We need a cordless cleaning robot for above-ground pools, round or rectangular, up to 20 m² and 1.5 m deep. The customer is a big pool manufacturer that will pack it with its pools. They reopen our contract every year and look hard at returns, so it has to survive careless owners. Plan on 30,000 a year. It has to clean for 45 minutes on a charge, pump about 60 litres a minute, catch leaves and grit down to about 0.25 mm, and hold 2.2 litres of debris. The owner empties it by hand without tools.

It must fit their carton space of 450 x 350 x 330 mm and stay under 3 kg dry, because children and grandparents will lift it. It lives under water at 5 to 35 °C, in chlorine and sun, so treat it as IP68. People will yank it out on a cord while it's still full of water; take 200 N for that jerk. It must not run out of the water, nothing you can touch may be live while it's in the pool, and it should warn the owner before the battery runs out. It has to charge in under 8 hours from our existing 8.4 V adaptor, whose plug has two sockets for 2 mm pins, 8 mm apart.

We're a normal small-appliance maker: our own assembly line and test tanks, a toolroom, and the usual outside suppliers for machining, castings, sheet metal, plastics, rubber, extrusions, springs, fasteners, plating, textiles, electronics and printed prototypes. Pick whatever suits the job.

## Design

The brief gives me one real power consumer, the pump. At 60 l/min it moves 1 kg of water a second, and that water has to leave the robot somewhere. Through an outlet of about 470 mm² (27.6 mm net width by 17 mm) it leaves at 2.1 m/s and pushes back with 1 kg/s x 2.1 m/s = 2.1 N. With a frontal area near 0.05 m², drag at 0.2 m/s is about 1 N, so the jet alone can drive the robot.

The alternative is driven wheels. The useful work is only about 2 N x 0.2 m/s = 0.4 W, yet it would need a second motor, a gearbox and another rotating seal under water. I let the jet do it. At 0.2 m/s, 45 minutes gives 540 m of travel; times a 140 mm mouth, that is 75 m², or nearly four passes over the largest pool.

**Turning round at the wall**

The robot must reverse when it meets a wall. A wall sensor and a steering motor would do it, again with another seal. Instead I put pump, motor, battery and board in a turret that turns freely on the body. No lead crosses the pivot, so it can turn endlessly. The jet's line passes 11.6 mm from the axis, so it urges the turret round with 2.1 N x 11.6 mm = 24 N mm.

A clear vane holds the turret back. While the robot travels, drag lays the vane down and a finger on its hub overlaps a stop on the cover by 2.3 mm. At the wall the drag dies, a light spring lifts the vane 56 degrees, the finger clears the stop by 1.2 mm, and the turret swings to the opposite stop. Play in the pivot, 0.1 mm over a 19.7 mm hub, becomes 0.6 mm at the finger, and the vane's sag on its stub takes about 0.2 mm more. That leaves 0.4 mm, which is little and has to be tested.

The 24 N mm must also beat friction. Suction pulls the turret down on its pivot, so the diameter at which I close the suction room matters. At the 78 mm neck, 0.05 bar pulls with 24 N; with friction of 0.3 at 3.2 mm radius that takes 23 N mm, and with the jet's side load on top the turret stalls. A 44 mm throat cuts the pull to 7.6 N, and pivot friction to about 9 N mm with the jet's side load. A rubbing lip needs only 0.7 N of drag at 22 mm radius to use up the rest, so the throat runs with a 0.5 mm gap. It leaks: 70 mm² at 0.05 bar passes roughly 8 l/min, and the cover's eight 3 mm vents some 6 more, that never see the mouth. Some 46 l/min are left there; if they don't lift the grit in the pool, gap and vents must shrink.

The pivot is a 5 mm stainless shoulder screw in an acetal ring. The ring sits in the cover's collar, and a twist-on plate with one screw locks it.

**Pump and dry chamber**

The 46 mm impeller, in glass-filled PP, needs an estimated 36 mN m at 3,000 rpm. A brushed motor rated at 38 mN m drives it directly, which saves a gearbox but leaves only 2 mN m for the shaft seal's drag. That drag must be measured, and a stronger motor chosen if it is higher. At 18 W and 7.4 V it draws 2.4 A, so two 18650 cells in series (2,000 mAh) last 49 minutes. They also suit the 8.4 V adaptor.

Air is the enemy of a floor cleaner. Every 100 ml needs about 115 g more stainless to sink it. The tower must be wide enough to hold and to carry the grips, but the motor and pack need only 43 mm. Two bulkheads keep that strip dry, and the flanks flood. Two 316 bars, 120 x 19 x 12.7 mm and 230 g each, lie low in the tray. I estimate 310 g net weight in water; without the bars it would float.

One O-ring of 2.5 mm cord, squeezed 22%, closes the chamber. At 1.5 m the pressure is 0.15 bar; on a flat bulkhead of about 130 x 110 mm, 2.3 mm thick at its foot and 3.3 mm halfway up, held at its edges, that gives at most some 13 MPa and about 0.5 mm of bow, against 2 mm of room beside the pack. Deeper pools would eat into that room.

A magnet in the switch works a reed through the wall. Two electrodes stop the motor out of water, and the controller holds the charge pins at 0 V unless the adaptor is in. The electrodes carry a small sensing voltage from the 5 V logic, and their pockets are some 10 mm wide, so a small child's fingertip, taken as 5.6 mm, would reach them. An ASA grid glued into the pockets therefore covers both; its slots are 2.8 mm wide at most. A lamp behind a window gives the battery warning.

**Body, wheels and dirt**

The tray is the dirt bin. Water enters a 140 x 18 mm mouth 9 mm above the pool floor, and a silicone flap shuts the mouth when the pump stops. A domed 200 micron mesh covers the tray. Its foot is about 61,000 mm² and it rises 23 mm above the seam, so there are some 1.2 litres there and the rest below. Two screened valves drain the body as it is lifted.

A 44 mm front wheel and a bladed soft roller stand 306 mm apart and carry the robot. The wheel's fork turns 15 degrees each way by hand, to suit round or rectangular pools. Two side wheels hang 2 mm clear and touch only when it leans. The jet acts 147 mm up: against a low obstacle it tips with 310 N mm, and the weight resists with about 370 when it runs wheel first. That margin is thin: it must be worked out again from weighed parts, and the ballast moved toward the roller if it shrinks.

Two side latches hold tray to cover and swing 61 degrees by hand. Lifted full, the tray hangs in them and sags an estimated 9 mm at the nose. The filter frame therefore has a skirt 11 mm deep that still laps the tray wall, though a hard jerk may open it for an instant.

**Making and assembling 30,000**

At this volume, moulds pay for nearly every shape. Most sunlit parts are ASA, 2 to 3 mm thick with draft; hidden carriers are ABS; most sliding parts are acetal. Side openings such as the jet outlet and the finger scoops need slides. Flat parts are die cut or stamped, contact pins are headed, and ballast is sawn bar. Motor, cells, seals, valves, pins, connectors and the 33 screws are bought.

The drive is built on the chamber base in the open: motor on its plate, board on the cradle, then shaft seal and pack. The leads from the shell have slack loops, so they are plugged in before the drive slides up. Then come pump ring, impeller, pump floor, switch, top plate and vane. The head goes on the cover with the pivot screw from below, and the cover goes on the finished tray.

The owner needs only the latches. Changing the battery means taking off the pivot screw, the pump and the base. I trade that for one large seal that owners never open.

**Check against the brief**

- Size: met, about 400 x 311 x 291 mm over decks, latches and switch lever, in a space of 450 x 350 x 330 mm.
- Mass: met on paper; the pieces add up to about 2.45 kg, over my budget of 2.3 kg but under the 3 kg allowed.
- 45 minutes: 49 on paper with new cells, but under 45 once they lose a tenth of their capacity, so 18650 cells of about 2,600 mAh must replace them; to be tested, also with aged ones.
- Charge under 8 hours: 2.0 Ah at 0.45 A is 4.4 hours (5.8 with the larger cells) plus the final taper; to be tested. The pins match the plug.
- 60 l/min, leaves, 20 m² and both pool shapes: to be tested in a pool.
- Grit of 0.25 mm: missed. The 0.2 mm mesh stops it, but its frame only rests on the tray and a jerk can part the skirt and spill dirt back into the pool; that joint is to be tested. Before release a third latch, at the nose, must be added to hold the tray up there, though it gives the owner one more to open. Still to be worked out are its share of the 200 N, and room for its hinge and ledge where the nose slopes back above the seam, between the wheel's well and the overhanging deck. The model doesn't have this latch.
- 2.2 litres: to be measured by filling.
- IP68 at 1.5 m, 5 to 35 °C, chlorine and sun: to be tested.
- 200 N jerk: the top plate sees about 29 MPa and each latch hook about 16 MPa; the whole chain through pivot and ring is to be tested.
- No dry running and battery warning: provided for; to be tested with the controller.
- Nothing live in the pool: to be tested at the charge pins, which are held at 0 V. The electrodes carry a small sensing voltage from the 5 V logic, but the grid's slots of 2.8 mm keep out a finger of 5.6 mm; whether it drains fast enough to stop the motor out of water is to be tested.
- Emptying without tools: met; the latches open by hand, the cover lifts off and the filter only rests in the tray.
- Careless owners: not shown; drops on vane, latches and switch lever, and use with the charge cap open, are to be tested.
- 30,000 a year: every process suits it; the line rate is to be tested.

design.py (build123d, millimetres) builds the pieces and their assembly, and ends with product, the parts list, where each made piece names the folder of its shop programs. Its other words: bodies: what moves as one, the first standing still; joins: how the copies of a body hold; joints: a tree, each at 0 in the pose drawn; after: joints that move first; lifts_off: kept on by its weight, or free to be pulled out; stops: copies that meet at the end of a range; followers: pushed along until they touch; rolls: how it runs on the floor; springs: their two ends; cables: drawn only; order: each copy with the way it comes from, and how far; show: about six seconds of the product at work; comes_out: pulls right out; along: threaded on before the wire is fixed; limbs: a latch, tab or flap that bends as part of its piece; yearly: how many are made in a year; spec: the ratings, loads, sizes and flows of such a product; turn: leaves its place by turning; lead: screwed in along its way; drives: what moves each axis; tools: tool points with their payload. Part 1 of 3:

FILE: design.py
import functools
import math

from build123d import *


# Cordless pool cleaner, driven by the jet of its own pump. The turret's axis is z; the roller lies toward +y,
# the steering wheel toward -y and the vane toward +x. An outline is a list of corners (u, v, radius).

WALL = 2.4
DRAFT = 0.75
SCREW_D, PILOT_D, CLEAR_D, BOSS_D = 2.9, 2.3, 3.3, 6.2  # ISO 7049 ST2.9 in plastic
SMALL_PILOT_D, SMALL_BOSS_D = 1.75, 4.8  # ST2.2
PIN_D, PIN_NECK = 3, 2.7  # steel pins, and the necks of the saddles that the side axles snap into
DRAG_BORE, DRAG_CORD, DRAG_GAP, DRAG_FACE_D = 8, 2, 1.6, 13.4  # soft O-rings that are squeezed to keep a setting

# ---- cover
SEAM_Z = 65
HULL = [(64, -169, 28), (148, -39, 6), (148, 74, 14), (75, 145, 45), (0, 152, 500)]
COVER_LEAN = (2, 1.5, 9, 16, 2)  # degrees: front flank, side, rear flank, back, front
CROWN_Z, CROWN_R = 127, 450
CROWN = [(149.5, 20, 0), (149.5, 121, 37), (21, CROWN_Z, 400)]
FACET_Z = (70, 130)
FACET_FOOT = [(66, -174, 0), (166, -52, 0), (200, -46, 0), (200, 200, 0)]
FACET_HEAD = [(50, -112, 0), (93, -40, 0), (200, -38, 0), (200, 200, 0)]
FACET_R = (36, 22)  # round the nose, and in the hollow before the shoulder
CREASE_R = (7, 4)  # outside, inside
VENT_D = 3
COVER_VENTS = [(109, 70), (-109, 70), (99, -31), (-99, -31), (20, 143), (-20, -156)]
BLEED_HOLES = [(48, 0), (44.6, 184)]  # let the air out from round the collar, and from under each deck behind its outer fin
DECK_X, DECK_EDGE_R, DECK_BLEND_R = 20, 2, 3
DECK = [(37, 96, 0), (30, 192, 16), (0, 206, 38)]
DECK_TOP = [(90, 112), (210, 123)]
DECK_ARCH = {1: [(140, 50, 0), (151, 85, 6), (176, 102, 60), (215, 109, 0), (215, 50, 0)],
             -1: [(166, 50, 0), (173, 104, 22), (215, 110, 0), (215, 50, 0)]}
FIN_PITCH, FIN_ROOT, FIN_TIP, FIN_TOP = 42, 3.4, 2.2, 175
FIN = [(116, 113.5, 0), (192.8, 120.5, 0), (192, FIN_TOP, 36), (138, FIN_TOP - 1, 8), (132, 117.5, 10)]
COLLAR_BORE, COLLAR_D, COLLAR_FOOT, COLLAR_KEY = 78.4, 84.6, 117, (3, 1.3, 121)  # key: width, height, foot
STOP_X, STOP_FOOT_Z, STOP_TOP_Z, STOP_THICK = 110.5, 120, 142.8, 3.6
STOP_FOOT = (12.4, 17.6, 2.6)
STOP_ARM = [(-5.5, 2, 0), (2.5, 2, 0), (14.8, 11, 4), (14.6, STOP_TOP_Z - STOP_FOOT_Z, 1), (8.8, STOP_TOP_Z - STOP_FOOT_Z, 1), (8.4, 14, 3)]
STOP_SOCKET, STOP_LEG, STOP_BARB = (7, 12, 10), 1.8, 0.45

# ---- side latches
LATCH_Y, LATCH_WIDTH, KNUCKLE_SPAN, KNUCKLE_D = 16, 82, (23, 39), 6.6
BAY_WIDTH, BAY_X, BAY_KNEE_Z, BAY_TOP, BAY_EDGE_R = 87, 137, 86, (121, 128), 3
HINGE_X, HINGE_Z, HINGE_PIN_LENGTH, HINGE_PIN_Y = 140.3, 83, 16, 15.5
EYE_BORE, EYE_LENGTH, EYE_PLAY = 3.2, 6, 0.3  # closed eyes on the cover
LATCH = [(1.7, 6.4, 0.8), (9.2, 5.6, 4.5), (9.8, -19, 14), (15.6, -27.5, 1.2), (13, -29.2, 1.2), (6.9, -20, 16), (6.4, 3.4, 2), (1.7, 3.9, 0.8)]
CATCH_X, CATCH_Z, CATCH_PLAY, LEDGE_WIDTH = 142.5, 61.5, 0.15, 50
TONGUE, BARB_X, CATCH_BARB = (30, 1), 138.5, 0.6
LATCH_SWING = 61

# ---- tray
TRAY_LEAN = (4, 2, 8, 6, 10)
FLOOR_Z = 9
BELLY = [(-180, 70, 0), (-180, 22, 0), (-70, FLOOR_Z, 0), (132, FLOOR_Z, 6), (134, 34, 6), (170, 70, 0)]
KEEL_Z = 47
KEEL_TOP = [(68, -174, 12), (148, -39, 6), (148, 74, 6), (78, 160, 6)]
KEEL_FOOT = [(50, -172, 12), (46, -39, 6), (86, 50, 6), (72, 158, 6)]
SPONSON = [(-69, 70, 0), (-67, 34, 3), (-30, FLOOR_Z, 10), (46, FLOOR_Z, 10), (88, 24, 3), (92, 70, 0)]
BILGE = [(109, FLOOR_Z, 6), (168, 70, 0)]
SEAM_GROOVE = (0.5, 0.6)  # wide, deep
REBATE_LAND, REBATE_DEPTH, SEAT_WALL = 1.4, 2, 3.8  # tray and cover thicken toward the seam, and each laps the filter's flange by 2.1
MOUTH_Y, MOUTH_SIZE, MOUTH_TOP = 10, (140, 18), 30
FLAP_SIZE, FLAP_SCREW_Y, FLAP_SCREW_X = (150, 37, 1), -7.5, (-55, 0, 55)
FLAP_HOLE_D, FLAP_GAP = 5.2, 0.8
DRAIN_AT, DRAIN_HOLES, DRAIN_STEM_D = (24, 92), (6, 11.5, 9.6), 4  # holes: count, circle's radius, diameter
DRAIN_VALVE, DRAIN_SCREEN = (38, 0.8), (42, 8)  # diameter and thickness; outside and hole
# The ballast outweighs the dry chamber's lift: the robot is about 310 g heavy in water and lands upright
BALLAST_SIZE, BALLAST_Y, BALLAST_Z, BALLAST_PITCH = (120, 19.05, 12.7), (-42, 42), 21, 80

# ---- wheels and roller
WHEEL_D, WHEEL_WIDTH, HUB_WIDTH, AXLE_D, RUN_PLAY = 44, 12, 16, 6, 0.3
AXLE_Z = WHEEL_D / 2
FRONT_Y, WELL_HALF, WELL_BACK, WELL_TOP = -146, 18, -119, 49
FORK_HALF, FORK_LEG, FORK_CROWN, STEM_D, STEER = 11, 2.6, 3, 8, 15
STEM_BOSS_Z, TANG, KNOB_THICK = 55, (5, 6.4, 3), 4.8
SIDE_WHEEL_D, SIDE_WHEEL_WIDTH, SIDE_X, SIDE_Y, SIDE_PIN_LENGTH = 26, 5, 98, -20, 16
SIDE_Z = SIDE_WHEEL_D / 2 + 2  # front wheel and roller carry the robot; a side wheel touches only when it leans
SADDLE_JAW, SADDLE_SLIT, SADDLE_HALF = 1.2, 1.3, 3  # a saddle's sprung jaws, the blind slit round them, and half their height
REAR_X, REAR_Y = 72.2, 118
POD = (56.6, 88.4, 93, 138)
POD_HOOD_Z, POD_EDGE_R, POD_ARCH = 43, 5, (18, 3.2)
AXLE_CAP_X, AXLE_CAP_D, AXLE_CAP_THICK, AXLE_TIP_D, AXLE_BARB_WIDTH = 87.6, 12, 2.2, 5, 3.6
ROLLER_Y, ROLLER_LENGTH, SLEEVE_D, CORE_D, CORE_LENGTH, JOURNAL_D = 160, 108, 26, 20, 118, 14.6
BLADES, BLADE_TWIST, BLADE_ROOT, BLADE_TIP = 7, 60, 3, 1.6
ARM_WIDTH, ARM_HEIGHT, ARM_CHEEK, ARM_NOSE_Y, ARM_GROOVE_Y, BARREL_D = 25, 28, 3.9, 101, -5, 20.6
ARM_BARB, JAW_THICK, JAW_LENGTH = 0.55, 3.3, 14
TIE_LENGTH, TIE_BOSS = 100, (7, 8)  # a knurled rod through the roller holds the two arms on it, and in line

# ---- filter
FILTER_FOOT = [(57, -156, 38), (124, -46, 36), (124, 72, 32), (68, 132, 34), (0, 136, 200)]
FILTER_LEAN = (40, 35, 30, 27, 42)
FILTER_TOP, FILTER_EDGE_R, MESH = 88, 6, 0.5
FILTER_RIM, RIM_LEAD = 72, (2.4, 4)  # the rim's top, and the slope that leads the cover onto it
FILTER_STRAP, FILTER_RIB = (5, 2), (2.2, 8)  # a flat strap holds the mesh, and a rib stands on it
FILTER_RIB_X, FILTER_RIB_Y = (24, 72), (-104, -64, -24, 24, 64, 98)
# Lifted out full of water, the tray hangs in the two latches and sags at the nose. The frame's skirt still laps its wall then, and keeps the dirt in
FILTER_SKIRT, SKIRT_LEAD = (11, 2.2), (0.9, 5)  # depth under the flange and thickness; the slope that leads it into the tray
FILTER_ARCH = (2.8, 118, 100, 6)  # the two middle ribs run down to the rim, and hold the tray's sides apart: root, shoulder, top, radius
FILTER_POSTS, POST_SIZE, POST_GAP = [(24, -104), (24, -64), (72, -64), (72, -24), (72, 24), (72, 64), (24, 64), (24, 98)], (9, 2.2), 0.4

# ---- swivel
# The turret turns on a 5 mm shoulder screw in the acetal ring's hub. The jet's side load and tilt and the suction on the 44 mm throat
# take 4 N mm there with a clean filter and 9 at 0.05 bar (friction 0.3), of the jet's 24. The ring's flange only catches a knock.
SWIVEL_THICK, SWIVEL_D, SWIVEL_SPOKES, SWIVEL_HUB_D = 1.5, 92, 8, 10
NECK_D, NECK_FOOT, LOCK_PLAY = 78, 103.6, 0.1
LUG_Z, LUG_SIZE, LOCK_TURN, LOCK_SCREW = 110.6, (10, 3), 24, (0, -31)
THROAT_D, THROAT_FOOT, THROAT_GAP, BUMPER_GAP = 44, 119.8, 0.5, 0.8
PIVOT, PIVOT_HEAD, PIVOT_THREAD = (5, 20), (9, 4), (4, 8)  # shoulder screw 5 x 20, M4
PIVOT_Z, PIVOT_PLAY, END_PLAY, PIVOT_BOSS = 122.2, 0.1, 0.3, (12, 1.5)
PIVOT_WASHER, PIVOT_NUT = (4.3, 9, 0.8), (7, 3.2, 5)  # ISO 7089 M4; ISO 10511 M4

# ---- pump
RING_Z, RING_DRAFT, RING_WALL, RING_ROOF = 135, 2, 2, 2
OUTLET_X, OUTLET_Z, SPLITTER = (-8, 22), (139, 156), 1.6
# The jet leaves off centre and a little askew: it urges the turret round with 24 N mm, and the wheels hold its 0.11 N sideways with ease
JET_SKEW, NOZZLE_Y = 3, -58
RING_VENT_D, RING_VENTS = 8, [(60, 16), (60, -16)]  # the air round the volute leaves through the roof
RING_TAIL_Z = 151
VOLUTE = [(42, -20, 50), (42, 38, 38), (-33, 38, 33), (-33, -27, 27), (8, -27, 1)]
RING_NOTCHES = {-45: 8, -33: 5, 33: 5, 44: 8}  # angle: diameter
PUMP_FLOOR, EYE_D, SKIRT_D, SKIRT_FOOT = 2.3, 28, 150, 129
FLOOR_RIBS, FLOOR_RIB_R = 16, 5  # under the pump's floor, and the radius where they rise over the swivel ring
IMPELLER_D, IMPELLER_Z, IMPELLER_BLADES, IMPELLER_HEIGHT, IMPELLER_HUB = 46, 138.1, 5, 6, (8.6, 143.3, 151)
IMPELLER_BLADE = (13, 17, 65, 1.6)  # inlet radius, radius of its arc, wrap, thickness: 60 l/min at 3000 rpm take 36 mN m

# ---- turret
RIM_Z, RIM_R, RIM_SKIRT, BRIM_BLEND_R = 158, 79, 2, 2
SPOUT = [(25, -91.5, 2), (43, -60.5, 0)]
TAIL = [(36, 68, 0), (19.5, 82.5, 2), (0, 84.3, 90)]
RIM = [(-5, RIM_Z, 0), (RIM_R, RIM_Z, 0), (RIM_R - 0.2, 167, 1), (56, 175.5, 0), (-5, 175.5, 0)]
RIM_VENT_D, RIM_VENT = 2.6, (65.6, 30.6)
RIM_NOTCH_D = 3.2
LEDGE_Z, TOWER_WALL, TOWER_Z = 168.5, 2.6, 168
TOWER = {  # height: corners at the nose, cheek, flank and tail
    TOWER_Z: [(22, -87.5, 5), (65, -16, 55), (62, 36, 52), (18, 78, 8)],
    179: [(21.2, -83.2, 4.5), (60, -18, 49), (55.6, 29.4, 62), (17.4, 77, 6)],
    190: [(20.5, -79, 4), (57, -20, 43), (53, 25, 70), (16.5, 76, 5)],
    212: [(20, -71.5, 4), (52, -24, 30), (48, 17, 85), (17, 73.5, 4)],
    234: [(20, -66, 4), (47, -28, 19), (42.5, 12, 100), (17, 70.5, 4)],
    256: [(20, -62.5, 4), (43.5, -32, 10), (39, 9, 115), (16.5, 67, 4)],
    278: [(19.5, -61, 4), (41, -35, 5), (36, 7, 130), (16, 62, 4)],
}
ROOF, ROOF_EDGE_R = (-45, 275.5, 205), 1.5  # crest y, crest z, radius
GRIP = {224: [(52, -28, 6), (70, -30, 0), (70, 10, 0), (50, 4, 6)],
        246: [(39, -33, 6), (70, -40, 0), (70, 38, 0), (34, 26, 12)],
        280: [(31.5, -35, 6), (70, -42, 0), (70, 56, 0), (25, 40, 12)]}
BROW, BROW_RISE = 4.4, 2
GUTTER, GUTTER_DEPTH = [(32.4, -32, 1), (38, -31, 1), (34, 7, 110), (22.8, 39, 0.3), (21.6, 38.6, 0.3), (29, 5, 110)], 1.6
BRIDGE = (29, 76)  # the cone that slopes down to the nose: its centre y, its radius at the crest
NICHE = {LEDGE_Z: (12, -73), 240: (14.2, -66)}  # height: half width, back wall
WINDOW_Y, WINDOW_SIZE, WINDOW_PLUG = -83, (11, 5, 1.2), (9, 2.6)
PROBE_POCKET, PROBE_FLOOR = [(1.2, -60, 0.8), (17.3, -60, 1), (27, -46.7, 1), (14, -50, 80), (1.2, -51.2, 0.8)], 256
PROBE_AT, PROBE_BOSS_D, PROBE_Z = (14, -53.5), 10, 261
# The grid that keeps fingers off the electrodes: its faces under and over the nose's cone, where its legs begin, and its slots (x, x, y, y).
# The front slot is open down to the pocket's lip, so that the water runs out
GUARD_SKIN, GUARD_LEG_X, GUARD_SLOTS = (-0.8, 1.2), 22, [(3, 20, -62, -57.8), (3, 18, -55.6, -52.8)]
CONTACT_D, CONTACT_HEAD, CONTACT_WIRE, PROBE_LENGTH, PROBE_RECESS = 2, (5.6, 1.2), 2.6, 12, (2.4, 0.8, 0.8)
# Each pin carries an O-ring on a smooth collar under its head; the knurl below is thinner than the ring's bore, and never touches it
CONTACT_RING, CONTACT_COLLAR, CONTACT_GLAND, CONTACT_KNURL = (2.5, 1.2), (2.6, 2.4), (4.45, 2.5), (-6.3, -3.3)
CONTACT_HOLE_D, CONTACT_LEAD = 1.98, (0.3, 0.8)
PORT_Y, PORT_AT, PORT_Z, PORT_PIN, PORT_LAND = 41.4, (4, 50), 256, (7, 12), 1.3  # charge port under the cap
KEY_SLOT = (2.2, 66.3, 232)  # half width, back wall, floor
TAIL_SLIT = (1.5, 1.3, 61.8, 257)  # off centre, width, back wall, floor
LID = (-25, 288.5, 175)  # crest y, crest z, radius
LID_THICK = 3
PLINTH = [(31.3, -40.5, 3), (27.3, 6, 130), (11.3, 63.5, 5)]
PLATE = [(0, -31.4, 70), (14.4, -34, 1), (21.5, -39, 1), (28, -36, 1), (24.5, 6, 120), (14.5, 36, 6)]
PLATE_SCREWS = {(21.4, -32.7): 283.5, (11.3, 24.6): 276.5}  # place: height of the head's seat
PLATE_BORE, PLATE_SEAT, PLATE_MOUTH_R = 6.4, 2, 0.9
# The floating cord and its float come loose in the box, like the adaptor; the user knots the cord under this hole
CORD_D, CHANNEL, STRAP_SLOT = 4, (9, 4, 1.8), (4, 4.8, 18)
CORD_BOSS, PLATE_BEAM = (10, 279.7), [(-33, 281.6), (-5, 279.7), (1, 275.6), (24, 274.8)]  # diameter and underside; the beams' lower edges
STRAP, KNOB_Y, KNOB_D = (5, 1.6), 15.5, 7.4
CAP = [(15.2, 42.5, 3), (9.8, 60, 4)]
SWITCH_Y, SWITCH_Z, SWITCH_D, SWITCH_THICK, SWITCH_HUB_Z, SWITCH_POST_Z, SWITCH_THROW = -21, 276.2, 41.4, 3, 281.4, 284.4, 78
LEVER, LEVER_TOP = (18, 27.5, 3.4), 291
MAGNET_D, MAGNET_THICK, MAGNET_AT, KNOT_ROOM_R = 8, 3, (-11.5, 0), 17.5
LEAF, LEAF_THICK, DETENT_AT, DETENT_NOSE, DETENT_LIFT = (12.8, 17, -11, 4), 2, (15, -9.2), 0.9, 0.6  # clicks at on and off

# ---- dry chamber
# Two bulkheads keep the dry chamber narrow, so that little ballast sinks it; the tower's flanks flood, and vent under the top plate.
CHAMBER, BULKHEAD, CHAMBER_DRAFT = [(21.5, -86.7, 11), (21.5, 74.4, 14)], 2.3, 0.52
NOSE_LAND, FLANK_VENT, LEDGE_WALL = (-17, 17, -95, -80), (25.1, 27.4, -31, -21), 2.1
CORD, GLAND, GLAND_LEAD = 2.5, (1.95, 1.6, 3.2), (0.9, 2.5)  # radial O-ring gland: depth, height of its floor, width; lead-in of 20 degrees
BASE_THICK, SPIGOT_WALL, BASE_LIP = 2.4, 1.5, (1.8, 3, -62, 57)  # the lips hold the bulkheads against the O-ring's push
RIM_SCREW_R, BASE_SCREWS, PUMP_SCREWS, EAR_PAD = 71.8, [(29.4, -69), (29.4, 64)], (-45, 44), 1
SHAFT_D, SHAFT_FLAT, SHAFT_LENGTH = 3.175, 2.7, 24
SEAL_D, SEAL_THICK, SEAL_OVERSIZE, SEAL_BOSS_D, SEAL_Z = 9.525, 6.35, 0.2, 14.6, 152  # inch lip seal 1/8 x 3/8 x 1/4 in its nominal bore
CLIP = (2.3, 6, 0.6)  # DIN 6799: groove, outside, thickness
MOTOR_D, MOTOR_LENGTH, MOTOR_PILOT, MOTOR_PITCH, TERMINAL = 35.8, 50, (13, 4), 25, (13, 6)  # 540 can: 13 mm pilot, 2 x M3 at 25 mm
MOTOR_PLATE, MOTOR_PLATE_THICK = [(17, -65, 4), (17, 36.5, 4)], 1.52
POST_HOLE_D, MOTOR_HOLE_D = 6.6, 3.4
CRADLE_POSTS, POST_HEIGHT = [(10, -58.5), (-10, -58.5), (10, 30), (-10, 30)], 3.2
CRADLE_FLOOR, CRADLE_WALL, CRADLE_RIM, CRADLE_MAST = 2, (2.2, 36), (1.6, 4.5), (16, -28.6, 263)  # mast: half width, back, top
BASE_TOP = RIM_Z + BASE_THICK
MOTOR_Z = BASE_TOP + GLAND[1] + GLAND[2]
PACK_Z, CRADLE_CUP = MOTOR_Z + CRADLE_FLOOR, MOTOR_Z + POST_HEIGHT + 0.1
PACK_Y, PACK_SIZE = -40.5, (37.6, 19, 68)  # two 18650 cells side by side in a sleeve; ahead of the motor, they trim the turret
PAD_SIZE, PAD_SQUEEZE = (20, 12, 4), 1.2
LEAD_CLIP = (17.4, 19.1, -14, -8, 263)  # a fin beside each bulkhead keeps an electrode's lead under the roof
BOARD, BOARD_Y, BOARD_Z, BOARD_THICK = (-17, 17, 0, 96), -24.1, 173.5, 1.6  # it stands upright on the cradle, its parts toward the motor
BOARD_HOLES, BOARD_HOLE_D = [(12.5, 5), (-12.5, 5), (12.5, 85), (-12.5, 85)], 2.4
SOCKETS = {"pack": (-3, 64), "motor": (10, 64), "charge": (0.5, 76), "probe": (-9, 76), "lamp": (10.5, 76)}
SOCKET_SIZES = {"pack": (11.8, 8.5, 16.5), "motor": (7.9, 8.5, 16.5), "charge": (7.4, 5.8, 9.8), "probe": (5.9, 4.5, 8),
                "lamp": (7.5, 3.8, 8.1)}  # JST VH, XH, PH and EH, mated
VH_PITCH, VH_HOLE_D = 3.96, 1.7  # JST VH
LED_Y, LED_Z, REED_AT = -77.5, 163.2, (2.4, 92.8)

# ---- vane
VANE_Z, VANE_TILT, VANE_LIFT = 148, 38, 56
VANE_BOSS_D, VANE_BOSS_X, STUB_FLANGE, STUB_D, STUB_END = 22, 83.6, 2.4, 11, 113
DOG_HEIGHT = 3  # dogs on the stub's end and in the hub end the vane's swing
HUB_X, HUB_D = (86.3, 94.5, 116), (22, 16.6)
BLADE, BLADE_THICK = [(HUB_X[0] + 0.5, 7, 0), (115, 7, 0), (115, 3, 0), (125, 3, 0), (127, 123, 52), (52.5, 127, 11), (54, 59, 5), (80.5, 48, 6), (81, 13, 0),
                      (HUB_X[0] + 0.5, 13, 0)], 2.2
FINGER = (125, 4.2, 7.5, 6)  # outer end, thickness, reach down, reach up
VANE_PIN_X, VANE_PIN_D, VANE_BARB, VANE_PIN_HEAD = 104.7, 3.5, 0.35, (7, 3.2, 4.8)  # head: across, underside, top
SPRING_WIRE, SPRING_R, SPRING_PITCH, SPRING_TURNS, SPRING_BEND, SPRING_X, SPRING_WIND = 0.5, 6.6, 0.7, 5, 0.8, 87.6, 80
SPRING_LEGS, VANE_WIND_IN = (2.5, 7), 4  # the outer leg is 4 mm into its slot before the dogs meet, so that the vane winds the spring as it goes on


# ================================================================ sketches and features

def tan(degrees):
    return math.tan(math.radians(degrees))


def polar(r, degrees):
    return r * math.cos(math.radians(degrees)), r * math.sin(math.radians(degrees))


def mirrored(half):
    """The whole outline from its right half."""
    return half + [(-u, v, r) for u, v, r in reversed(half) if u]


def box(u0, u1, v0, v1, r=0):
    return [(u0, v0, r), (u1, v0, r), (u1, v1, r), (u0, v1, r)]


def pad(width, length, r=0, at=(0, 0)):
    return box(at[0] - width / 2, at[0] + width / 2, at[1] - length / 2, at[1] + length / 2, r)


def inset(outline, by):
    """The outline with every side moved inward; by is one distance, or one for the side after each corner."""
    by = by if isinstance(by, list) else [by] * len(outline)
    corners = [Vector(u, v) for u, v, _ in outline]
    turn = math.copysign(1, sum(corners[k - 1].cross(c).Z for k, c in enumerate(corners)))
    moved = []
    for k, (_, _, r) in enumerate(outline):
        a, b = (corners[k] - corners[k - 1]).normalized(), (corners[(k + 1) % len(corners)] - corners[k]).normalized()
        sine = turn * a.cross(b).Z
        corner = corners[k] + (b * by[k - 1] - a * by[k]) / sine
        moved.append((corner.X, corner.Y, r and max(r - math.copysign(1, sine) * (by[k - 1] + by[k]) / 2, 0.3)))
    return moved


def sketch(outline, height=0, plane=Plane.XY):
    """The face inside an outline."""
    corners = [plane.from_local_coords((u, v, height)) for u, v, _ in outline]
    bends = []
    for k, (_, _, r) in enumerate(outline):
        at = corners[k]
        back, on = (corners[k - 1] - at).normalized(), (corners[(k + 1) % len(corners)] - at).normalized()
        half = math.radians(back.get_angle(on)) / 2
        run = r / math.tan(half)
        bends.append((at + back * run, at + (back + on).normalized() * (r / math.sin(half) - r) if r else at, at + on * run))
    edges = []
    for k, bend in enumerate(bends):
        edges += [Edge.make_line(bends[k - 1][2], bend[0])] + ([Edge.make_three_point_arc(*bend)] if outline[k][2] else [])
    return Face(Wire(edges))


def lofted(levels, plane=Plane.XY, ruled=True):
    """A solid through (height, outline) pairs."""
    return Solid.make_loft([sketch(outline, height, plane).outer_wire() for height, outline in levels], ruled)


def prism(outline, start, end, draft=DRAFT, plane=Plane.XY):
    """An extrusion from start to end that narrows by its draft."""
    if not draft:
        return Solid.extrude(sketch(outline, start, plane), plane.z_dir * (end - start))
    return lofted([(start, outline), (end, inset(outline, abs(end - start) * tan(draft)))], plane)


def parted(outline, start, parting, end, draft=DRAFT, plane=Plane.XY):
    """An extrusion that narrows both ways from its parting line."""
    return lofted([(h, inset(outline, abs(h - parting) * tan(draft))) for h in (start, parting, end)], plane)


def peg(d, start, end, at=(0, 0), draft=DRAFT, plane=Plane.XY):
    """A round boss or core pin, d across at its start."""
    foot = Plane(plane.from_local_coords((*at, start)), z_dir=plane.z_dir * math.copysign(1, end - start))
    length = abs(end - start)
    return Solid.make_cone(d / 2, d / 2 - length * tan(draft), length, foot) if draft else Solid.make_cylinder(d / 2, length, foot)


def bore(d, start, end, at=(0, 0), lead=0.4, plane=Plane.XY, draft=0):
    """A pilot hole or seat, with a lead-in chamfer at its start."""
    mouth = start + math.copysign(lead, end - start)
    return peg(d, mouth, end, at, draft, plane) + peg(d + 2 * lead, start, mouth, at, 45, plane)


def turned(outline, axis=Axis.Z):
    """An outline of (radius, place along the axis), revolved."""
    across_it = Vector(0, 1, 0) if axis == Axis.X else Vector(1, 0, 0)
    return Solid.revolve(sketch(outline, 0, Plane(axis.position, across_it, across_it.cross(axis.direction))), 360, axis)


def across(outline, reach=200):
    """A side view (y, z), extruded right across the product."""
    return prism(outline, -reach, reach, 0, Plane.YZ)


def barrel(roof, less=0):
    """All that lies under a roof which is curved from front to back, or so much lower."""
    y, top, radius = roof
    return Solid.make_cylinder(radius - less, 200, Plane((-100, y, top - radius), x_dir=(0, 0, -1), z_dir=(1, 0, 0)))


def height_of(roof, y, less=0):
    crest, top, radius = roof
    return top - radius + math.sqrt((radius - less) ** 2 - (y - crest) ** 2)


def both(*shapes):
    """The shapes, and their mirror images on the left side."""
    return [s for shape in shapes for s in (shape, shape.mirror(Plane.YZ))]


def opposite(*shapes):
    """The shapes, and their copies half a turn round."""
    return [s for shape in shapes for s in (shape, shape.rotate(Axis.Z, 180))]


def each_side(places):
    return [(side * x, y) for x, y in places for side in (1, -1)]


def cut(*tools):
    add(tools, mode=Mode.SUBTRACT)


def keep(tool):
    add(tool, mode=Mode.INTERSECT)


def creases(part, above):
    """The edges over this height at which the skin bends sharply."""
    sides = {}
    for face in part.faces():
        for edge in face.edges():
            sides.setdefault(edge, []).append(face.normal_at(edge @ 0.5))
    return [edge for edge, normals in sides.items() if (edge @ 0.5).Z > above and normals[0].get_angle(normals[-1]) > 12]


def meeting(part, skin, *others, above):
    """The creases along which the skin meets one of the other solids."""
    def on(solid, edge):
        return solid.shell().distance_to(edge @ 0.5) < 0.01
    return [edge for edge in creases(part, above) if any(on(other, edge) for other in others) and on(skin, edge)]


ALONG_Y = Plane((0, 0, 0), (-1, 0, 0), (0, 1, 0))  # u is -x, v is z


def saddle(u, v, way):
    """The slot that a pin snaps into: a seat, a neck and a lead-in that opens toward way (1 is +v)."""
    r, neck = PIN_D / 2, PIN_NECK / 2
    half = [(r, -r, r - 0.1), (r, 0.3, 0), (neck, 1, 0), (neck, 1.4, 0), (r + 0.3, 3, 0), (r + 0.5, 8, 0)]
    return [(u + a, v + way * b, c) for a, b, c in mirrored(half)]


# ================================================================ cover

def hull(lean, z, wall=0, outline=HULL):
    """The body's outline at height z, with each wall leaning in from the seam."""
    flank, side, quarter, back, front = (wall / math.cos(math.radians(a)) + abs(z - SEAM_Z) * tan(a) for a in lean)
    return inset(mirrored(outline), [flank, side, quarter, back, back, quarter, side, flank, front])


@functools.cache
def latch_bays(grow=0):
    """The recesses in which the side latches lie."""
    def plan(x, wider):
        return inset(box(x, 170, LATCH_Y - BAY_WIDTH / 2 - wider, LATCH_Y + BAY_WIDTH / 2 + wider, 5), -grow)
    return both(lofted([(25, plan(BAY_X - 0.8, 0.8)), (SEAM_Z, plan(BAY_X, 0)), (BAY_KNEE_Z, plan(BAY_X - 0.4, 0.4)), (BAY_TOP[1], plan(BAY_TOP[0], 1.2))]))


def seat_bays(end):
    """The walls behind the latches, thickened from the seam up or down to this height."""
    return both(prism(inset(box(BAY_X, 170, LATCH_Y - BAY_WIDTH / 2, LATCH_Y + BAY_WIDTH / 2, 5), -SEAT_WALL), SEAM_Z, end, -0.6))


@functools.cache
def dome(wall=0):
    """The cover's skin or, with a wall, the room under it."""
    arch = Axis((0, 0, CROWN_Z - CROWN_R), (1, 0, 0))
    foot, head = (inset(mirrored(o), [wall * k for k in (1.35, 1, 0, 0, 0, 1, 1.35, 1.4)]) for o in (FACET_FOOT, FACET_HEAD))
    with BuildPart() as facets:
        add(lofted([(FACET_Z[0], foot), (FACET_Z[1], head)]))
        for corner, r in enumerate((FACET_R[0] - wall, FACET_R[1] + wall)):
            middle = (foot[corner][1] + head[corner][1]) / 2
            fillet([e for e in facets.edges() if abs(e.center().Y - middle) < 0.1 and FACET_Z[0] + 1 < e.center().Z < FACET_Z[1] - 1], r)
        add(prism(pad(400, 400), SEAM_Z - 5, FACET_Z[0], 0))
    with BuildPart() as skin:
        add(lofted([(z, hull(COVER_LEAN, z, wall)) for z in (SEAM_Z, FACET_Z[1])]))
        keep(Solid.revolve(sketch(inset(mirrored(CROWN), wall), 0, Plane.XZ), 60, arch).rotate(arch, -30))
        keep(facets.part)
        fillet(creases(skin.part, SEAM_Z + 1), CREASE_R[bool(wall)])
    return skin.part


def deck_block(end, wall=0):
    """The block that carries one pair of fins; end is 1 at the back and -1 at the front."""
    plan = [(end * (DECK_X + u), end * v, r) for u, v, r in inset(mirrored(DECK), wall)]
    (y0, z0), (y1, z1) = DECK_TOP
    under = [(end * y0, 40, 0), (end * y1, 40, 0), (end * y1, z1 - wall, 0), (end * y0, z0 - wall, 0)]
    return prism(plan, SEAM_Z, FACET_Z[1], 1.5) & across(under)


def under_deck(end):
    """The arch and the hollow under the part of a deck that overhangs the body."""
    arch = across([(end * y, z, r) for y, z, r in DECK_ARCH[end]]) & prism(pad(100, 500, at=(end * DECK_X, 0)), SEAM_Z, FACET_Z[1], 0)
    return (deck_block(end, WALL) + arch) - prism(mirrored(HULL), SEAM_Z, FACET_Z[1], -0.6)


def fins(end):
    side_view = across([(end * y, z, r) for y, z, r in FIN])
    wedge = mirrored([(FIN_ROOT / 2, 110, 0), (FIN_TIP / 2, FIN_TOP + 1, 0)])
    places = [end * (DECK_X + side * FIN_PITCH / 2) for side in (-1, 1)]
    return [side_view & prism([(x + u, v, r) for u, v, r in wedge], -210, 210, 0, Plane.XZ) for x in places]


def eye_steel():
    """For each closed eye of the right latch: a slot that is open above and, next to it, one that is open below. Together they make the hole."""
    r, outer = EYE_BORE / 2, KNUCKLE_SPAN[0] - EYE_PLAY
    above = [(HINGE_X + x, HINGE_Z + z, c) for x, z, c in mirrored([(r, -r, r - 0.05), (r + 0.1, 6, 0)])]
    below = [(BAY_X + 0.05, SEAM_Z, 0), (HINGE_X + r + 0.2, SEAM_Z, 0), (HINGE_X + r, HINGE_Z + r, r - 0.05), (BAY_X + 0.25, HINGE_Z + r, r - 0.05)]
    return [prism(slot, -LATCH_Y - side * (outer - EYE_LENGTH / 2), -LATCH_Y - side * end, 0, Plane.XZ)
            for side in (1, -1) for slot, end in ((above, outer + 0.2), (below, outer - EYE_LENGTH - 0.2))]


def hinge_lugs():
    """The two lugs that carry the right latch."""
    r, middle = KNUCKLE_D / 2, KNUCKLE_SPAN[0] - EYE_PLAY - EYE_LENGTH / 2
    side_view = [(BAY_X - 1.5, SEAM_Z, 0), (HINGE_X + r + 0.7, SEAM_Z, 0), (HINGE_X + r + 0.4, HINGE_Z + r, r), (BAY_X - 1.5, HINGE_Z + r, 0)]
    return [(prism(pad(40, EYE_LENGTH, at=(BAY_X, LATCH_Y + side * middle)), SEAM_Z, HINGE_Z + r + 1, 0.6) & prism(side_view, -200, 200, 0, Plane.XZ)) - eye_steel()
            for side in (1, -1)]


def bleed_holes():
    return opposite(*(peg(VENT_D, 105, CROWN_Z, at, 0) for at in BLEED_HOLES))


def collar_key(play=0):
    """Keeps the swivel ring from turning in the collar."""
    width, height, foot = COLLAR_KEY
    return prism(inset(box(-width / 2, width / 2, NECK_D / 2 - 1, NECK_D / 2 + height), -play), foot - 2 * play, CROWN_Z + play, -0.6)


def make_cover():
    inside_bulkhead = prism(inset(mirrored(HULL), WALL - 0.2), SEAM_Z, FACET_Z[1], 0.6)
    socket_x, socket_y, socket_depth = STOP_SOCKET
    socket = pad(socket_x, socket_y, at=(STOP_X, STOP_THICK / 2))
    stop_pocket = pad(STOP_FOOT[0] + 0.6, STOP_FOOT[1] + 0.6, 1.5, (STOP_X, 0))
    with BuildPart() as room:
        add(dome(WALL))
        add([deck_block(end, WALL) & inside_bulkhead for end in (1, -1)])
        keep(prism(inset(mirrored(HULL), SEAT_WALL), SEAM_Z, FACET_Z[1], 0.6))
        cut(*latch_bays(WALL), *seat_bays(CROWN_Z))
        cut(*opposite(prism(inset(stop_pocket, -2), STOP_FOOT_Z - 2.2, CROWN_Z, -DRAFT), prism(inset(socket, -1.6), STOP_FOOT_Z - socket_depth, STOP_FOOT_Z - 1, -DRAFT)))
    with BuildPart() as cover:
        add(dome())
        cut(*latch_bays())
        fillet(meeting(cover.part, dome(), *latch_bays(), above=SEAM_Z + 0.5), BAY_EDGE_R)
        for end in (1, -1):
            deck = deck_block(end).solid()
            add(deck.fillet(DECK_EDGE_R, deck.faces().sort_by(Axis.Z)[-1].edges()))
            fillet(meeting(cover.part, dome(), deck, above=SEAM_Z + 0.5), DECK_BLEND_R)
            # The overhanging deck is a shell that is open underneath
            cut(under_deck(end))
        add(fins(1) + fins(-1))
        cut(room.part)
        add(both(*hinge_lugs()))
        # Swivel collar
        add(turned([(COLLAR_BORE / 2 - 1, COLLAR_FOOT, 0), (COLLAR_D / 2 - 0.2, COLLAR_FOOT, 0), (COLLAR_D / 2, CROWN_Z - 2.7, 0), (COLLAR_D / 2 - 0.2, CROWN_Z, 0),
                    (COLLAR_BORE / 2 - 1, CROWN_Z, 0)]))
        cut(peg(COLLAR_BORE, COLLAR_FOOT, CROWN_Z + 1, draft=-0.6), peg(COLLAR_BORE + 3, CROWN_Z + 1, CROWN_Z - 1, draft=45), collar_key(0.15))
        cut(*opposite(prism(stop_pocket, STOP_FOOT_Z, CROWN_Z, -2), prism(socket, STOP_FOOT_Z - socket_depth, STOP_FOOT_Z + 1, -0.6)))
        cut(*(peg(VENT_D, 105, CROWN_Z, at, 0) for at in COVER_VENTS), *bleed_holes())
    return cover.part


def make_stop():
    """Stands on z = 0 in its pocket; the arm's face at y = 0 stops the vane's finger."""
    width, length, thick = STOP_FOOT
    socket_x, socket_y, depth = STOP_SOCKET
    middle, face = STOP_THICK / 2, socket_x / 2
    leg = [(face - STOP_LEG, 1, 0), (face, 1, 0), (face, -depth, 0), (face + STOP_BARB, -depth - 0.1, 0), (face + STOP_BARB, -depth - 0.6, 0),
           (face - 0.5, -depth - 3, 0), (face - STOP_LEG, -depth - 3, 0)]
    with BuildPart() as stop:
        add(parted(box(-width / 2, width / 2, 0, thick), -length / 2, -middle, length / 2, 0.6, Plane.XZ))
        fillet([e for e in stop.edges() if abs(e.center().Y) > length / 2 - 0.1 and e.length < thick], 1)
        add(prism(STOP_ARM, -STOP_THICK, 0, 0, Plane.XZ))
        add(lofted([(thick - 0.6, pad(3.4, 11.6, at=(-0.5, middle))), (12.5, pad(2.4, STOP_THICK - 0.6, at=(11.4, middle)))]))
        # Barbed legs
        add(both(parted(leg, -middle - socket_y / 2 + 0.1, -middle, -middle + socket_y / 2 - 0.1, 0.6, Plane.XZ)))
    return stop.part


def make_latch():
    """The right latch, about its hinge. Its hook carries the tray's ledge."""
    half, under, over = LATCH_WIDTH / 2, CATCH_Z - CATCH_PLAY - HINGE_Z, SEAM_Z - HINGE_Z
    tip, barb = BAY_X - HINGE_X - 0.1, BARB_X - HINGE_X
    hook = [(tip, under - 2.8, 0.6), (10.5, under - 2.8, 0), (9, under, 0), (tip + 1, under, 0), (tip, under - 0.8, 0)]
    tongue = [(barb - 1.2, over + 0.2, 0), (barb - 0.2, over - CATCH_BARB, 0), (barb + 0.25, over - CATCH_BARB, 0), (barb + 1.05, over + 0.2, 0), (8, over + 0.2, 0),
              (8, over + 0.2 + TONGUE[1], 0), (barb - 1.2, over + 0.2 + TONGUE[1], 0.4)]
    web = [(0, -2.2, 0), (8, -1, 0), (8, 2, 0), (0, 2.2, 0)]
    grip, (inner, outer) = LEDGE_WIDTH / 2 - 3, KNUCKLE_SPAN
    with BuildPart() as latch:
        add(parted(LATCH, -half, 0, half, 0.55, Plane.XZ))
        keep(across([(-half - 0.1, -30, 9), (half + 0.1, -30, 9), (half + 0.1, 7, 3), (-half - 0.1, 7, 3)]))
        for way in (1, -1):
            add([peg(KNUCKLE_D, way * inner, way * outer, draft=0.55, plane=Plane.XZ), prism(web, way * inner, way * outer, 0.55, Plane.XZ)])
        add(parted(hook, -grip, 0, grip, 0.55, Plane.XZ))
        add(parted(tongue, -TONGUE[0] / 2, 0, TONGUE[0] / 2, 0.55, Plane.XZ))
        cut(*(peg(PIN_D - 0.03, way * (inner + 4), way * end, draft=draft, plane=Plane.XZ) for way in (1, -1) for end, draft in ((inner, 0), (outer, -0.55))))
    return latch.part


# ================================================================ tray

@functools.cache
def basin(wall=0):
    """The tray's skin or, with a wall, the room in it."""
    top, foot = (inset(mirrored(o), 0.6 * wall) for o in (KEEL_TOP, KEEL_FOOT))
    with BuildPart() as skin:
        add(lofted([(5 + 0.9 * wall, foot), (KEEL_Z + 0.9 * wall, top), (70, top)]))
        add(across(inset(SPONSON, wall)) & prism(inset(mirrored(BILGE), wall), -200, 200, 0, Plane.XZ))
        keep(across(inset(BELLY, wall)))
        keep(lofted([(z, hull(TRAY_LEAN, z, wall)) for z in (4, SEAM_Z)]))
    return skin.part


def pod():
    """The hood over the right roller arm."""
    with BuildPart() as hood:
        add(prism(box(*POD, 2.5), POD_HOOD_Z, FLOOR_Z))
        keep(prism([(POD[0] - 1, 0, 0), (POD[1] + 0.1, 0, 0), (POD[1] + 0.1, POD_HOOD_Z - 0.2, POD_EDGE_R), (POD[0] - 1, POD_HOOD_Z - 0.2, 0)], -200, 0, 0, Plane.XZ))
    return hood.part


def wheel_wells(grow=0):
    """The pockets for the three wheels and the two roller arms, all open below. An arm's cheeks bear on its pocket's roof."""
    radius, roof, (arch_width, arch_rise) = SIDE_WHEEL_D / 2 + 1.5, AXLE_Z + ARM_HEIGHT / 2 + 0.1, POD_ARCH
    side_view = [(SIDE_Y - radius - 1, 0, 0), (SIDE_Y + radius + 1, 0, 0), (SIDE_Y + radius, SIDE_Z + radius, radius - 2), (SIDE_Y - radius, SIDE_Z + radius, radius - 2)]
    side_well = across(inset(side_view, -grow)) & prism(inset(pad(SIDE_WHEEL_WIDTH + 3.2, 100, at=(SIDE_X, SIDE_Y)), -grow), 1, 60)
    arm = box(REAR_X - ARM_WIDTH / 2 - 0.7, REAR_X + ARM_WIDTH / 2 + 0.7, ARM_NOSE_Y - 3, 175, 1)
    arch = [(REAR_X + x, z, r) for x, z, r in mirrored([(arch_width / 2, roof - 1, 0), (arch_width / 2 - 0.1, roof, 0), (0, roof + arch_rise + 1, 14)])]
    return [prism(inset(box(-WELL_HALF, WELL_HALF, -180, WELL_BACK, 3), -grow), WELL_TOP + grow, 5, -DRAFT),
            *both(prism(inset(arm, -grow), 5, roof + grow), side_well, prism([(x, z + grow, r) for x, z, r in arch], -175, 6 + grow - REAR_Y, 0, Plane.XZ))]


def mouth(grow=0):
    return prism(inset(pad(*MOUTH_SIZE, 4, (0, MOUTH_Y)), -grow), MOUTH_TOP, FLOOR_Z - 1, -1.5)


def axle_holes():
    """Through the right pod: wide in its outer wall, narrow in its inner one."""
    at = (REAR_Y, AXLE_Z)
    return peg(AXLE_D + 0.2, 200, REAR_X, at, 0, Plane.YZ) + peg(AXLE_TIP_D + 0.1, REAR_X, POD[0] - 1, at, 0, Plane.YZ)


BALLAST_SCREWS = [(side * BALLAST_PITCH / 2, y) for y in BALLAST_Y for side in (1, -1)]
FLAP_SCREWS = [(x, FLAP_SCREW_Y) for x in FLAP_SCREW_X]
DRAINS = each_side([DRAIN_AT])
DRAIN_PORTS = [tuple(Vector(at) + Vector(polar(DRAIN_HOLES[1], 360 * k / DRAIN_HOLES[0])))[:2] for at in DRAINS for k in range(DRAIN_HOLES[0])]
FLAP_OUTLINE = pad(*FLAP_SIZE[:2], 4, (0, FLAP_SIZE[1] / 2 - 5))


def make_tray():
    floor = FLOOR_Z + WALL
    pin_end = SIDE_PIN_LENGTH / 2 + 0.2
    pin_slot = across(saddle(SIDE_Y, SIDE_Z, -1)) & prism(pad(2 * pin_end, 20, at=(SIDE_X, SIDE_Y)), SIDE_Z + 2, 5, -DRAFT)
    pocket, root = pad(2 * pin_end, PIN_D + 2 * (SADDLE_JAW + SADDLE_SLIT), 1, (SIDE_X, SIDE_Y)), SIDE_Z + SADDLE_HALF
    pin_pocket = prism(pocket, root, 5, -DRAFT) - prism(inset(pocket, SADDLE_SLIT), root, SIDE_Z - SADDLE_HALF)
    pin_housing = prism(inset(pocket, -1.8), root + 2, FLOOR_Z, -DRAFT)
    groove = [(BARB_X + 1.1, SEAM_Z, 0), (BARB_X + 0.25, SEAM_Z - 0.85, 0), (BARB_X - 0.7, SEAM_Z - 0.85, 0), (BARB_X - 1.3, SEAM_Z, 0)]
    ledge = [(BAY_X - 1, CATCH_Z, 0), (CATCH_X - 1.2, CATCH_Z, 0), (CATCH_X, CATCH_Z + 0.8, 0), (CATCH_X, SEAM_Z - 0.9, 0), *groove, (BAY_X - 1, SEAM_Z, 0)]
    cap_seat = [peg(AXLE_CAP_D + 1 + 2 * grow, AXLE_CAP_X - grow, SIDE_X + 10, (REAR_Y, AXLE_Z), -DRAFT, Plane.YZ) for grow in (0, WALL)]
    with BuildPart() as room:
        add(basin(WALL))
        keep(prism(inset(mirrored(HULL), SEAT_WALL), SEAM_Z, FLOOR_Z, 0.6))
        cut(*seat_bays(25))
        cut(*wheel_wells(WALL))
        cut(mouth(WALL), *both(pin_housing, cap_seat[1]))
    with BuildPart() as tray:
        add(basin())
        add(both(pod()))
        cut(prism(pad(400, 400), SEAM_Z - SEAM_GROOVE[1], SEAM_Z, 0) - prism(inset(mirrored(HULL), SEAM_GROOVE[0]), SEAM_Z - 1, SEAM_Z, 0))
        cut(*latch_bays())
        cut(room.part)
        cut(prism(inset(mirrored(HULL), REBATE_LAND), SEAM_Z - REBATE_DEPTH, SEAM_Z + 1, 0) - latch_bays(REBATE_LAND))
        add(both(prism(ledge, -LATCH_Y - LEDGE_WIDTH / 2, -LATCH_Y + LEDGE_WIDTH / 2, 0, Plane.XZ)))
        # Bosses for flap, ballast and steering stem, with their ribs
        add([peg(BOSS_D, MOUTH_TOP, floor - 1, at, -DRAFT) for at in FLAP_SCREWS] + [peg(BOSS_D, BALLAST_Z, floor - 1, at, -DRAFT) for at in BALLAST_SCREWS])
        add([prism(box(x - 0.7, x + 0.7, y, MOUTH_Y - MOUTH_SIZE[1] / 2 - 1), MOUTH_TOP - 1, floor - 1, -DRAFT) for x, y in FLAP_SCREWS])
        add([prism(pad(1.4, BALLAST_SIZE[1], at=at), BALLAST_Z, floor - 1, -DRAFT) for at in BALLAST_SCREWS])
        add(peg(DRAG_FACE_D, STEM_BOSS_Z, WELL_TOP + 1, (0, FRONT_Y), -DRAFT))
        cut(*wheel_wells())
        cut(mouth(), *both(pin_pocket, pin_slot, cap_seat[0]), bore(STEM_D + RUN_PLAY, WELL_TOP, STEM_BOSS_Z, (0, FRONT_Y), 0.6, draft=0.6))
        cut(*(bore(PILOT_D, MOUTH_TOP, MOUTH_TOP - 11, at) for at in FLAP_SCREWS), *(bore(PILOT_D, BALLAST_Z, floor - 0.6, at) for at in BALLAST_SCREWS))
        cut(*(peg(3.2, FLOOR_Z, MOUTH_TOP - 13, at) for at in FLAP_SCREWS))
        cut(*both(axle_holes()))
        # Screened drains, which empty the body as it is lifted out
        cut(*(peg(DRAIN_HOLES[2], FLOOR_Z, floor, at, -2) for at in DRAIN_PORTS), *(peg(DRAIN_STEM_D, FLOOR_Z, floor, at, 0) for at in DRAINS))
    return tray.part


def make_flap():
    """The non-return flap over the mouth, about its middle screw."""
    with BuildPart() as flap:
        with BuildSketch():
            add(sketch(FLAP_OUTLINE))
            with Locations(*((x, 0) for x in FLAP_SCREW_X)):
                Circle(FLAP_HOLE_D / 2, mode=Mode.SUBTRACT)
        extrude(amount=FLAP_SIZE[2])
    return flap.part

def make_flap_bar():
    """Its collars pass through the flap, so that the screws pull up on solid plastic."""
    with BuildPart() as bar:
        with BuildSketch():
            RectangleRounded(FLAP_SIZE[0] - 6, 8.4, 2)
        extrude(amount=WALL, taper=2)
        add([peg(FLAP_HOLE_D - 0.1, 0, -FLAP_GAP, (x, 0), 0) for x in FLAP_SCREW_X])
        with Locations(*((x, 0, WALL) for x in FLAP_SCREW_X)):
            Hole(CLEAR_D / 2)
    return bar.part


def make_drain_screen():
    """A disc of the filter's mesh, which keeps the dirt in the tray."""
    with BuildPart() as screen:
        with BuildSketch():
            Circle(DRAIN_SCREEN[0] / 2)
            Circle(DRAIN_SCREEN[1] / 2, mode=Mode.SUBTRACT)
        extrude(amount=MESH)
    return screen.part


def make_ballast():
    with BuildPart() as bar:
        Box(*BALLAST_SIZE, align=(Align.CENTER, Align.CENTER, Align.MIN))
        with GridLocations(BALLAST_PITCH, 0, 2, 1):
            Hole(CLEAR_D / 2)
    return bar.part


# ================================================================ wheels and roller

def wheel(d, width, hub_width, axle, rim, web, spokes=0):
    """A dished wheel about z with a rounded tread."""
    r, hole, hub = d / 2, (axle + RUN_PLAY) / 2, axle / 2 + 2.3
    half = [(hole, hub_width / 2 - 0.4, 0), (hole + 0.4, hub_width / 2, 0), (hub - 0.2, hub_width / 2, 0), (hub, web / 2, 1), (r - rim, web / 2, 1),
            (r - rim + 0.2, width / 2, 0.4), (r - width / 12, width / 2, rim - 1.5)]
    with BuildPart() as part:
        add(turned([*half, (r + width / 100, 0, 0.75 * width), *((u, -v, c) for u, v, c in reversed(half))]))
        if spokes:
            with PolarLocations(0, spokes):
                add(parted(box(hub - 1, r - rim + 1, -1, 1), 0.8 - width / 2, 0, width / 2 - 0.8))
    return part.part


def make_wheel():
    return wheel(WHEEL_D, WHEEL_WIDTH, HUB_WIDTH, AXLE_D, 3.6, 2.4, spokes=4)


def make_side_wheel():
    return wheel(SIDE_WHEEL_D, SIDE_WHEEL_WIDTH, SIDE_WHEEL_WIDTH + 2, PIN_D, 2.8, 2)


def make_fork():
    """About the front axle's middle; the corners of its tail meet the well's sides at full lock."""
    top, stem_top = WELL_TOP - AXLE_Z, STEM_BOSS_Z + DRAG_GAP - AXLE_Z
    tail = WELL_BACK - FRONT_Y - 7
    tail_half = (WELL_HALF - tail * math.sin(math.radians(STEER))) / math.cos(math.radians(STEER))
    side_view = [(-6, -5.5, 5), (6, -5.5, 5), (11, top, 0), (-7, top, 0)]
    leg = prism(box(FORK_HALF - FORK_LEG - 0.35, FORK_HALF + 0.35, -20, 20), top - 1, -6, 0.7) & across(side_view)
    with BuildPart() as fork:
        add(prism(mirrored([(FORK_HALF + 0.5, -7.5, 1), (tail_half, tail, 0)]), top, top - FORK_CROWN, 0))
        add(both(leg))
        add([peg(STEM_D, top, stem_top, draft=0.6), prism(pad(*TANG[:2], 1.5), stem_top, stem_top + TANG[2], 0)])
        cut(bore(PILOT_D, stem_top + TANG[2], top - FORK_CROWN), peg(AXLE_D - 0.04, -20, 20, draft=0, plane=Plane.YZ))
    return fork.part


def make_steering_knob():
    """Keyed on the fork's tang; it presses the friction ring that keeps the setting."""
    with BuildPart() as knob:
        with BuildSketch():
            Circle(DRAG_FACE_D / 2 + 1.5)
            with Locations((0, 11)):
                SlotOverall(22, 6, rotation=90)
        extrude(amount=KNOB_THICK)
        add(prism(pad(2.4, 12, 1, (0, 14)), KNOB_THICK, 10, 1.5))
        cut(prism(pad(TANG[0] + 0.1, TANG[1] + 0.1, 1.5), 0, TANG[2], 0), peg(CLEAR_D, 0, KNOB_THICK, draft=0))
    return knob.part


def make_axle_pin():
    """The pin that the roller arm clips onto. Its cap bears on z = 0."""
    r, neck = AXLE_D / 2 - 0.03, AXLE_TIP_D / 2 - 0.05
    step, ledge = REAR_X - ARM_WIDTH / 2 - AXLE_CAP_X, POD[0] + 0.1 - AXLE_CAP_X
    with BuildPart() as pin:
        # The split tip snaps through the pod's inner wall; its barb is narrow, so that it passes when the legs close
        add(turned([(0, ledge - 3, 0), (neck - 0.5, ledge - 3, 0), (neck + 0.45, ledge - 0.6, 0), (neck + 0.45, ledge, 0), (0, ledge, 0)]))
        keep(prism(pad(AXLE_BARB_WIDTH, AXLE_CAP_D), ledge - 3, ledge, 0))
        add(turned([(0, ledge, 0), (neck, ledge, 0), (neck, step - 0.4, 0), (r, step, 0), (r, 0, 0), (AXLE_CAP_D / 2, 0, 0), (AXLE_CAP_D / 2 - 0.2, AXLE_CAP_THICK, 1),
                    (0, AXLE_CAP_THICK, 0)]))
        cut(peg(3.4, AXLE_CAP_THICK, ledge + 9, draft=0.6), peg(6, AXLE_CAP_THICK, AXLE_CAP_THICK - 0.8, draft=20))
        cut(prism(box(-0.6, 0.6, ledge - 4, ledge + 7, 0.5), -r - 1, r + 1, 0, Plane.YZ))
    return pin.part


def arm_slots():
    """Side views of the slot between the arm's sprung jaws (lead-in, neck, the axle pin's seat, relief), and of the slit outside each jaw."""
    nose, pin, jaw = ARM_NOSE_Y - ROLLER_Y, REAR_Y - ROLLER_Y, AXLE_D / 2
    root, back = pin + JAW_LENGTH, jaw + JAW_THICK
    upper = [(nose - 1, 4.2, 0), (pin - 7, 4, 0), (pin - 2.6, jaw - ARM_BARB, 0), (pin - 1.8, jaw - ARM_BARB, 0), (pin - 1.6, jaw, 0),
             (pin + jaw, jaw, 2), (pin + jaw, 0.8, 0), (pin + jaw + 1.6, 0.8, 0), (pin + jaw + 3, jaw, 0), (root, jaw, 1.5)]
    slits = [[(nose - 1, way * back, 0), (root, way * back, 0.8), (root, way * (back + 1.8), 0.8), (nose - 1, way * (back + 1.8), 0)] for way in (1, -1)]
    return [upper + [(y, -z, r) for y, z, r in reversed(upper)], *slits]


def make_roller_arm():
    """About the roller's axis, with its journal toward -x; turned over, it serves the left side too."""
    half, r = ARM_WIDTH / 2, ARM_HEIGHT / 2
    nose, pin = ARM_NOSE_Y - ROLLER_Y, REAR_Y - ROLLER_Y
    groove_y, fork_y, tip = ARM_GROOVE_Y, pin + JAW_LENGTH + 1, -half - 11
    with BuildPart() as arm:
        add(lofted([(y, inset(pad(ARM_WIDTH, ARM_HEIGHT + 0.2, 1.5), abs(y) * tan(0.55))) for y in (nose, 0, r + 1)], ALONG_Y))
        keep(across([(nose - 1, -r - 1, 0), (0, -r - 1, 0), (0, r + 1, 0), (nose - 1, r + 1, 0)]) + peg(ARM_HEIGHT, -20, 20, draft=0, plane=Plane.YZ))
        # The spool's groove between the cheeks, and the fork that carries the jaws
        spool = peg(BARREL_D, -20, 20, draft=0, plane=Plane.YZ) + across([(groove_y - 1, -BARREL_D / 2 - 0.2, 0), (0, -BARREL_D / 2, 0), (0, BARREL_D / 2, 0),
                                (groove_y - 1, BARREL_D / 2 + 0.2, 0)])
        cut(prism(pad(ARM_WIDTH - 2 * ARM_CHEEK, 40), groove_y, r + 2, -DRAFT, ALONG_Y) - spool)
        cut(prism(pad(ARM_WIDTH - 2 * ARM_CHEEK - 0.4, 40), fork_y, nose - 1, -0.55, ALONG_Y))
        cut(prism(pad(ARM_WIDTH - 2 * ARM_CHEEK - 0.6, ARM_HEIGHT - 2 * WALL - 0.6), fork_y - 1, -BARREL_D / 2 + 0.5, DRAFT, ALONG_Y))
        add([peg(JOURNAL_D, -half + 1, tip, draft=0.6, plane=Plane.YZ), peg(TIE_BOSS[0], tip, tip - TIE_BOSS[1], plane=Plane.YZ)])
        cut(bore(PIN_D - 0.03, tip - TIE_BOSS[1], TIE_LENGTH / 2 - REAR_X, plane=Plane.YZ))
        cut(peg(16.6, half, -half + ARM_CHEEK, plane=Plane.YZ) - peg(11.4, -half, half + 1, plane=Plane.YZ))
        cut(peg(7.8, half, tip + WALL, draft=0.55, plane=Plane.YZ))
        # Sprung jaws that clip onto the axle pin
        cut(*(across(slot) for slot in arm_slots()))
    return arm.part


def make_roller_core():
    end, r, hole = CORE_LENGTH / 2, CORE_D / 2, (JOURNAL_D + RUN_PLAY) / 2
    taper = end * tan(0.55)
    half = [(hole - taper + 0.1, 0, 0), (hole + 0.1, end - 0.5, 0), (hole + 0.6, end, 0), (r - 0.3, end, 0.6), (r - 0.3 + taper, 0, 0)]
    with BuildPart() as core:
        add(turned(half + [(u, -v, c) for u, v, c in reversed(half) if v]))
    return core.part


def make_roller_sleeve():
    """Soft helical blades on a tube that is stretched over the core."""
    hub, tip = SLEEVE_D / 2, WHEEL_D / 2
    blade = [(hub - 0.3, -BLADE_ROOT / 2 - 0.4, 3), (tip - 0.05, -BLADE_TIP / 2, 0.6), (tip - 0.05, BLADE_TIP / 2, 0.6), (hub - 0.3, BLADE_ROOT / 2 + 0.4, 3)]
    star = [(*tuple(Vector(u, v).rotate(Axis.Z, 360 * k / BLADES))[:2], r) for k in range(BLADES) for u, v, r in blade]
    with BuildPart() as sleeve:
        add(Solid.extrude_linear_with_rotation(sketch(star, -ROLLER_LENGTH / 2), (0, 0, 0), (0, 0, ROLLER_LENGTH), BLADE_TWIST))
        cut(*(peg(CORE_D - 0.3, 0, way * ROLLER_LENGTH / 2, draft=0.3) for way in (1, -1)))
    return sleeve.part


# ================================================================ filter

def filter_dome(grow=0):
    """The mesh's outer face, or one so much further out."""
    with BuildPart() as skin:
        add(lofted([(z, hull(FILTER_LEAN, z, -grow, FILTER_FOOT)) for z in (SEAM_Z, FILTER_TOP + grow)]))
        fillet(skin.faces().sort_by(Axis.Z)[-1].edges(), FILTER_EDGE_R + grow)
    return skin.part


def make_filter_mesh():
    with BuildPart() as mesh:
        add(filter_dome())
        cut(filter_dome(-MESH))
    return mesh.part
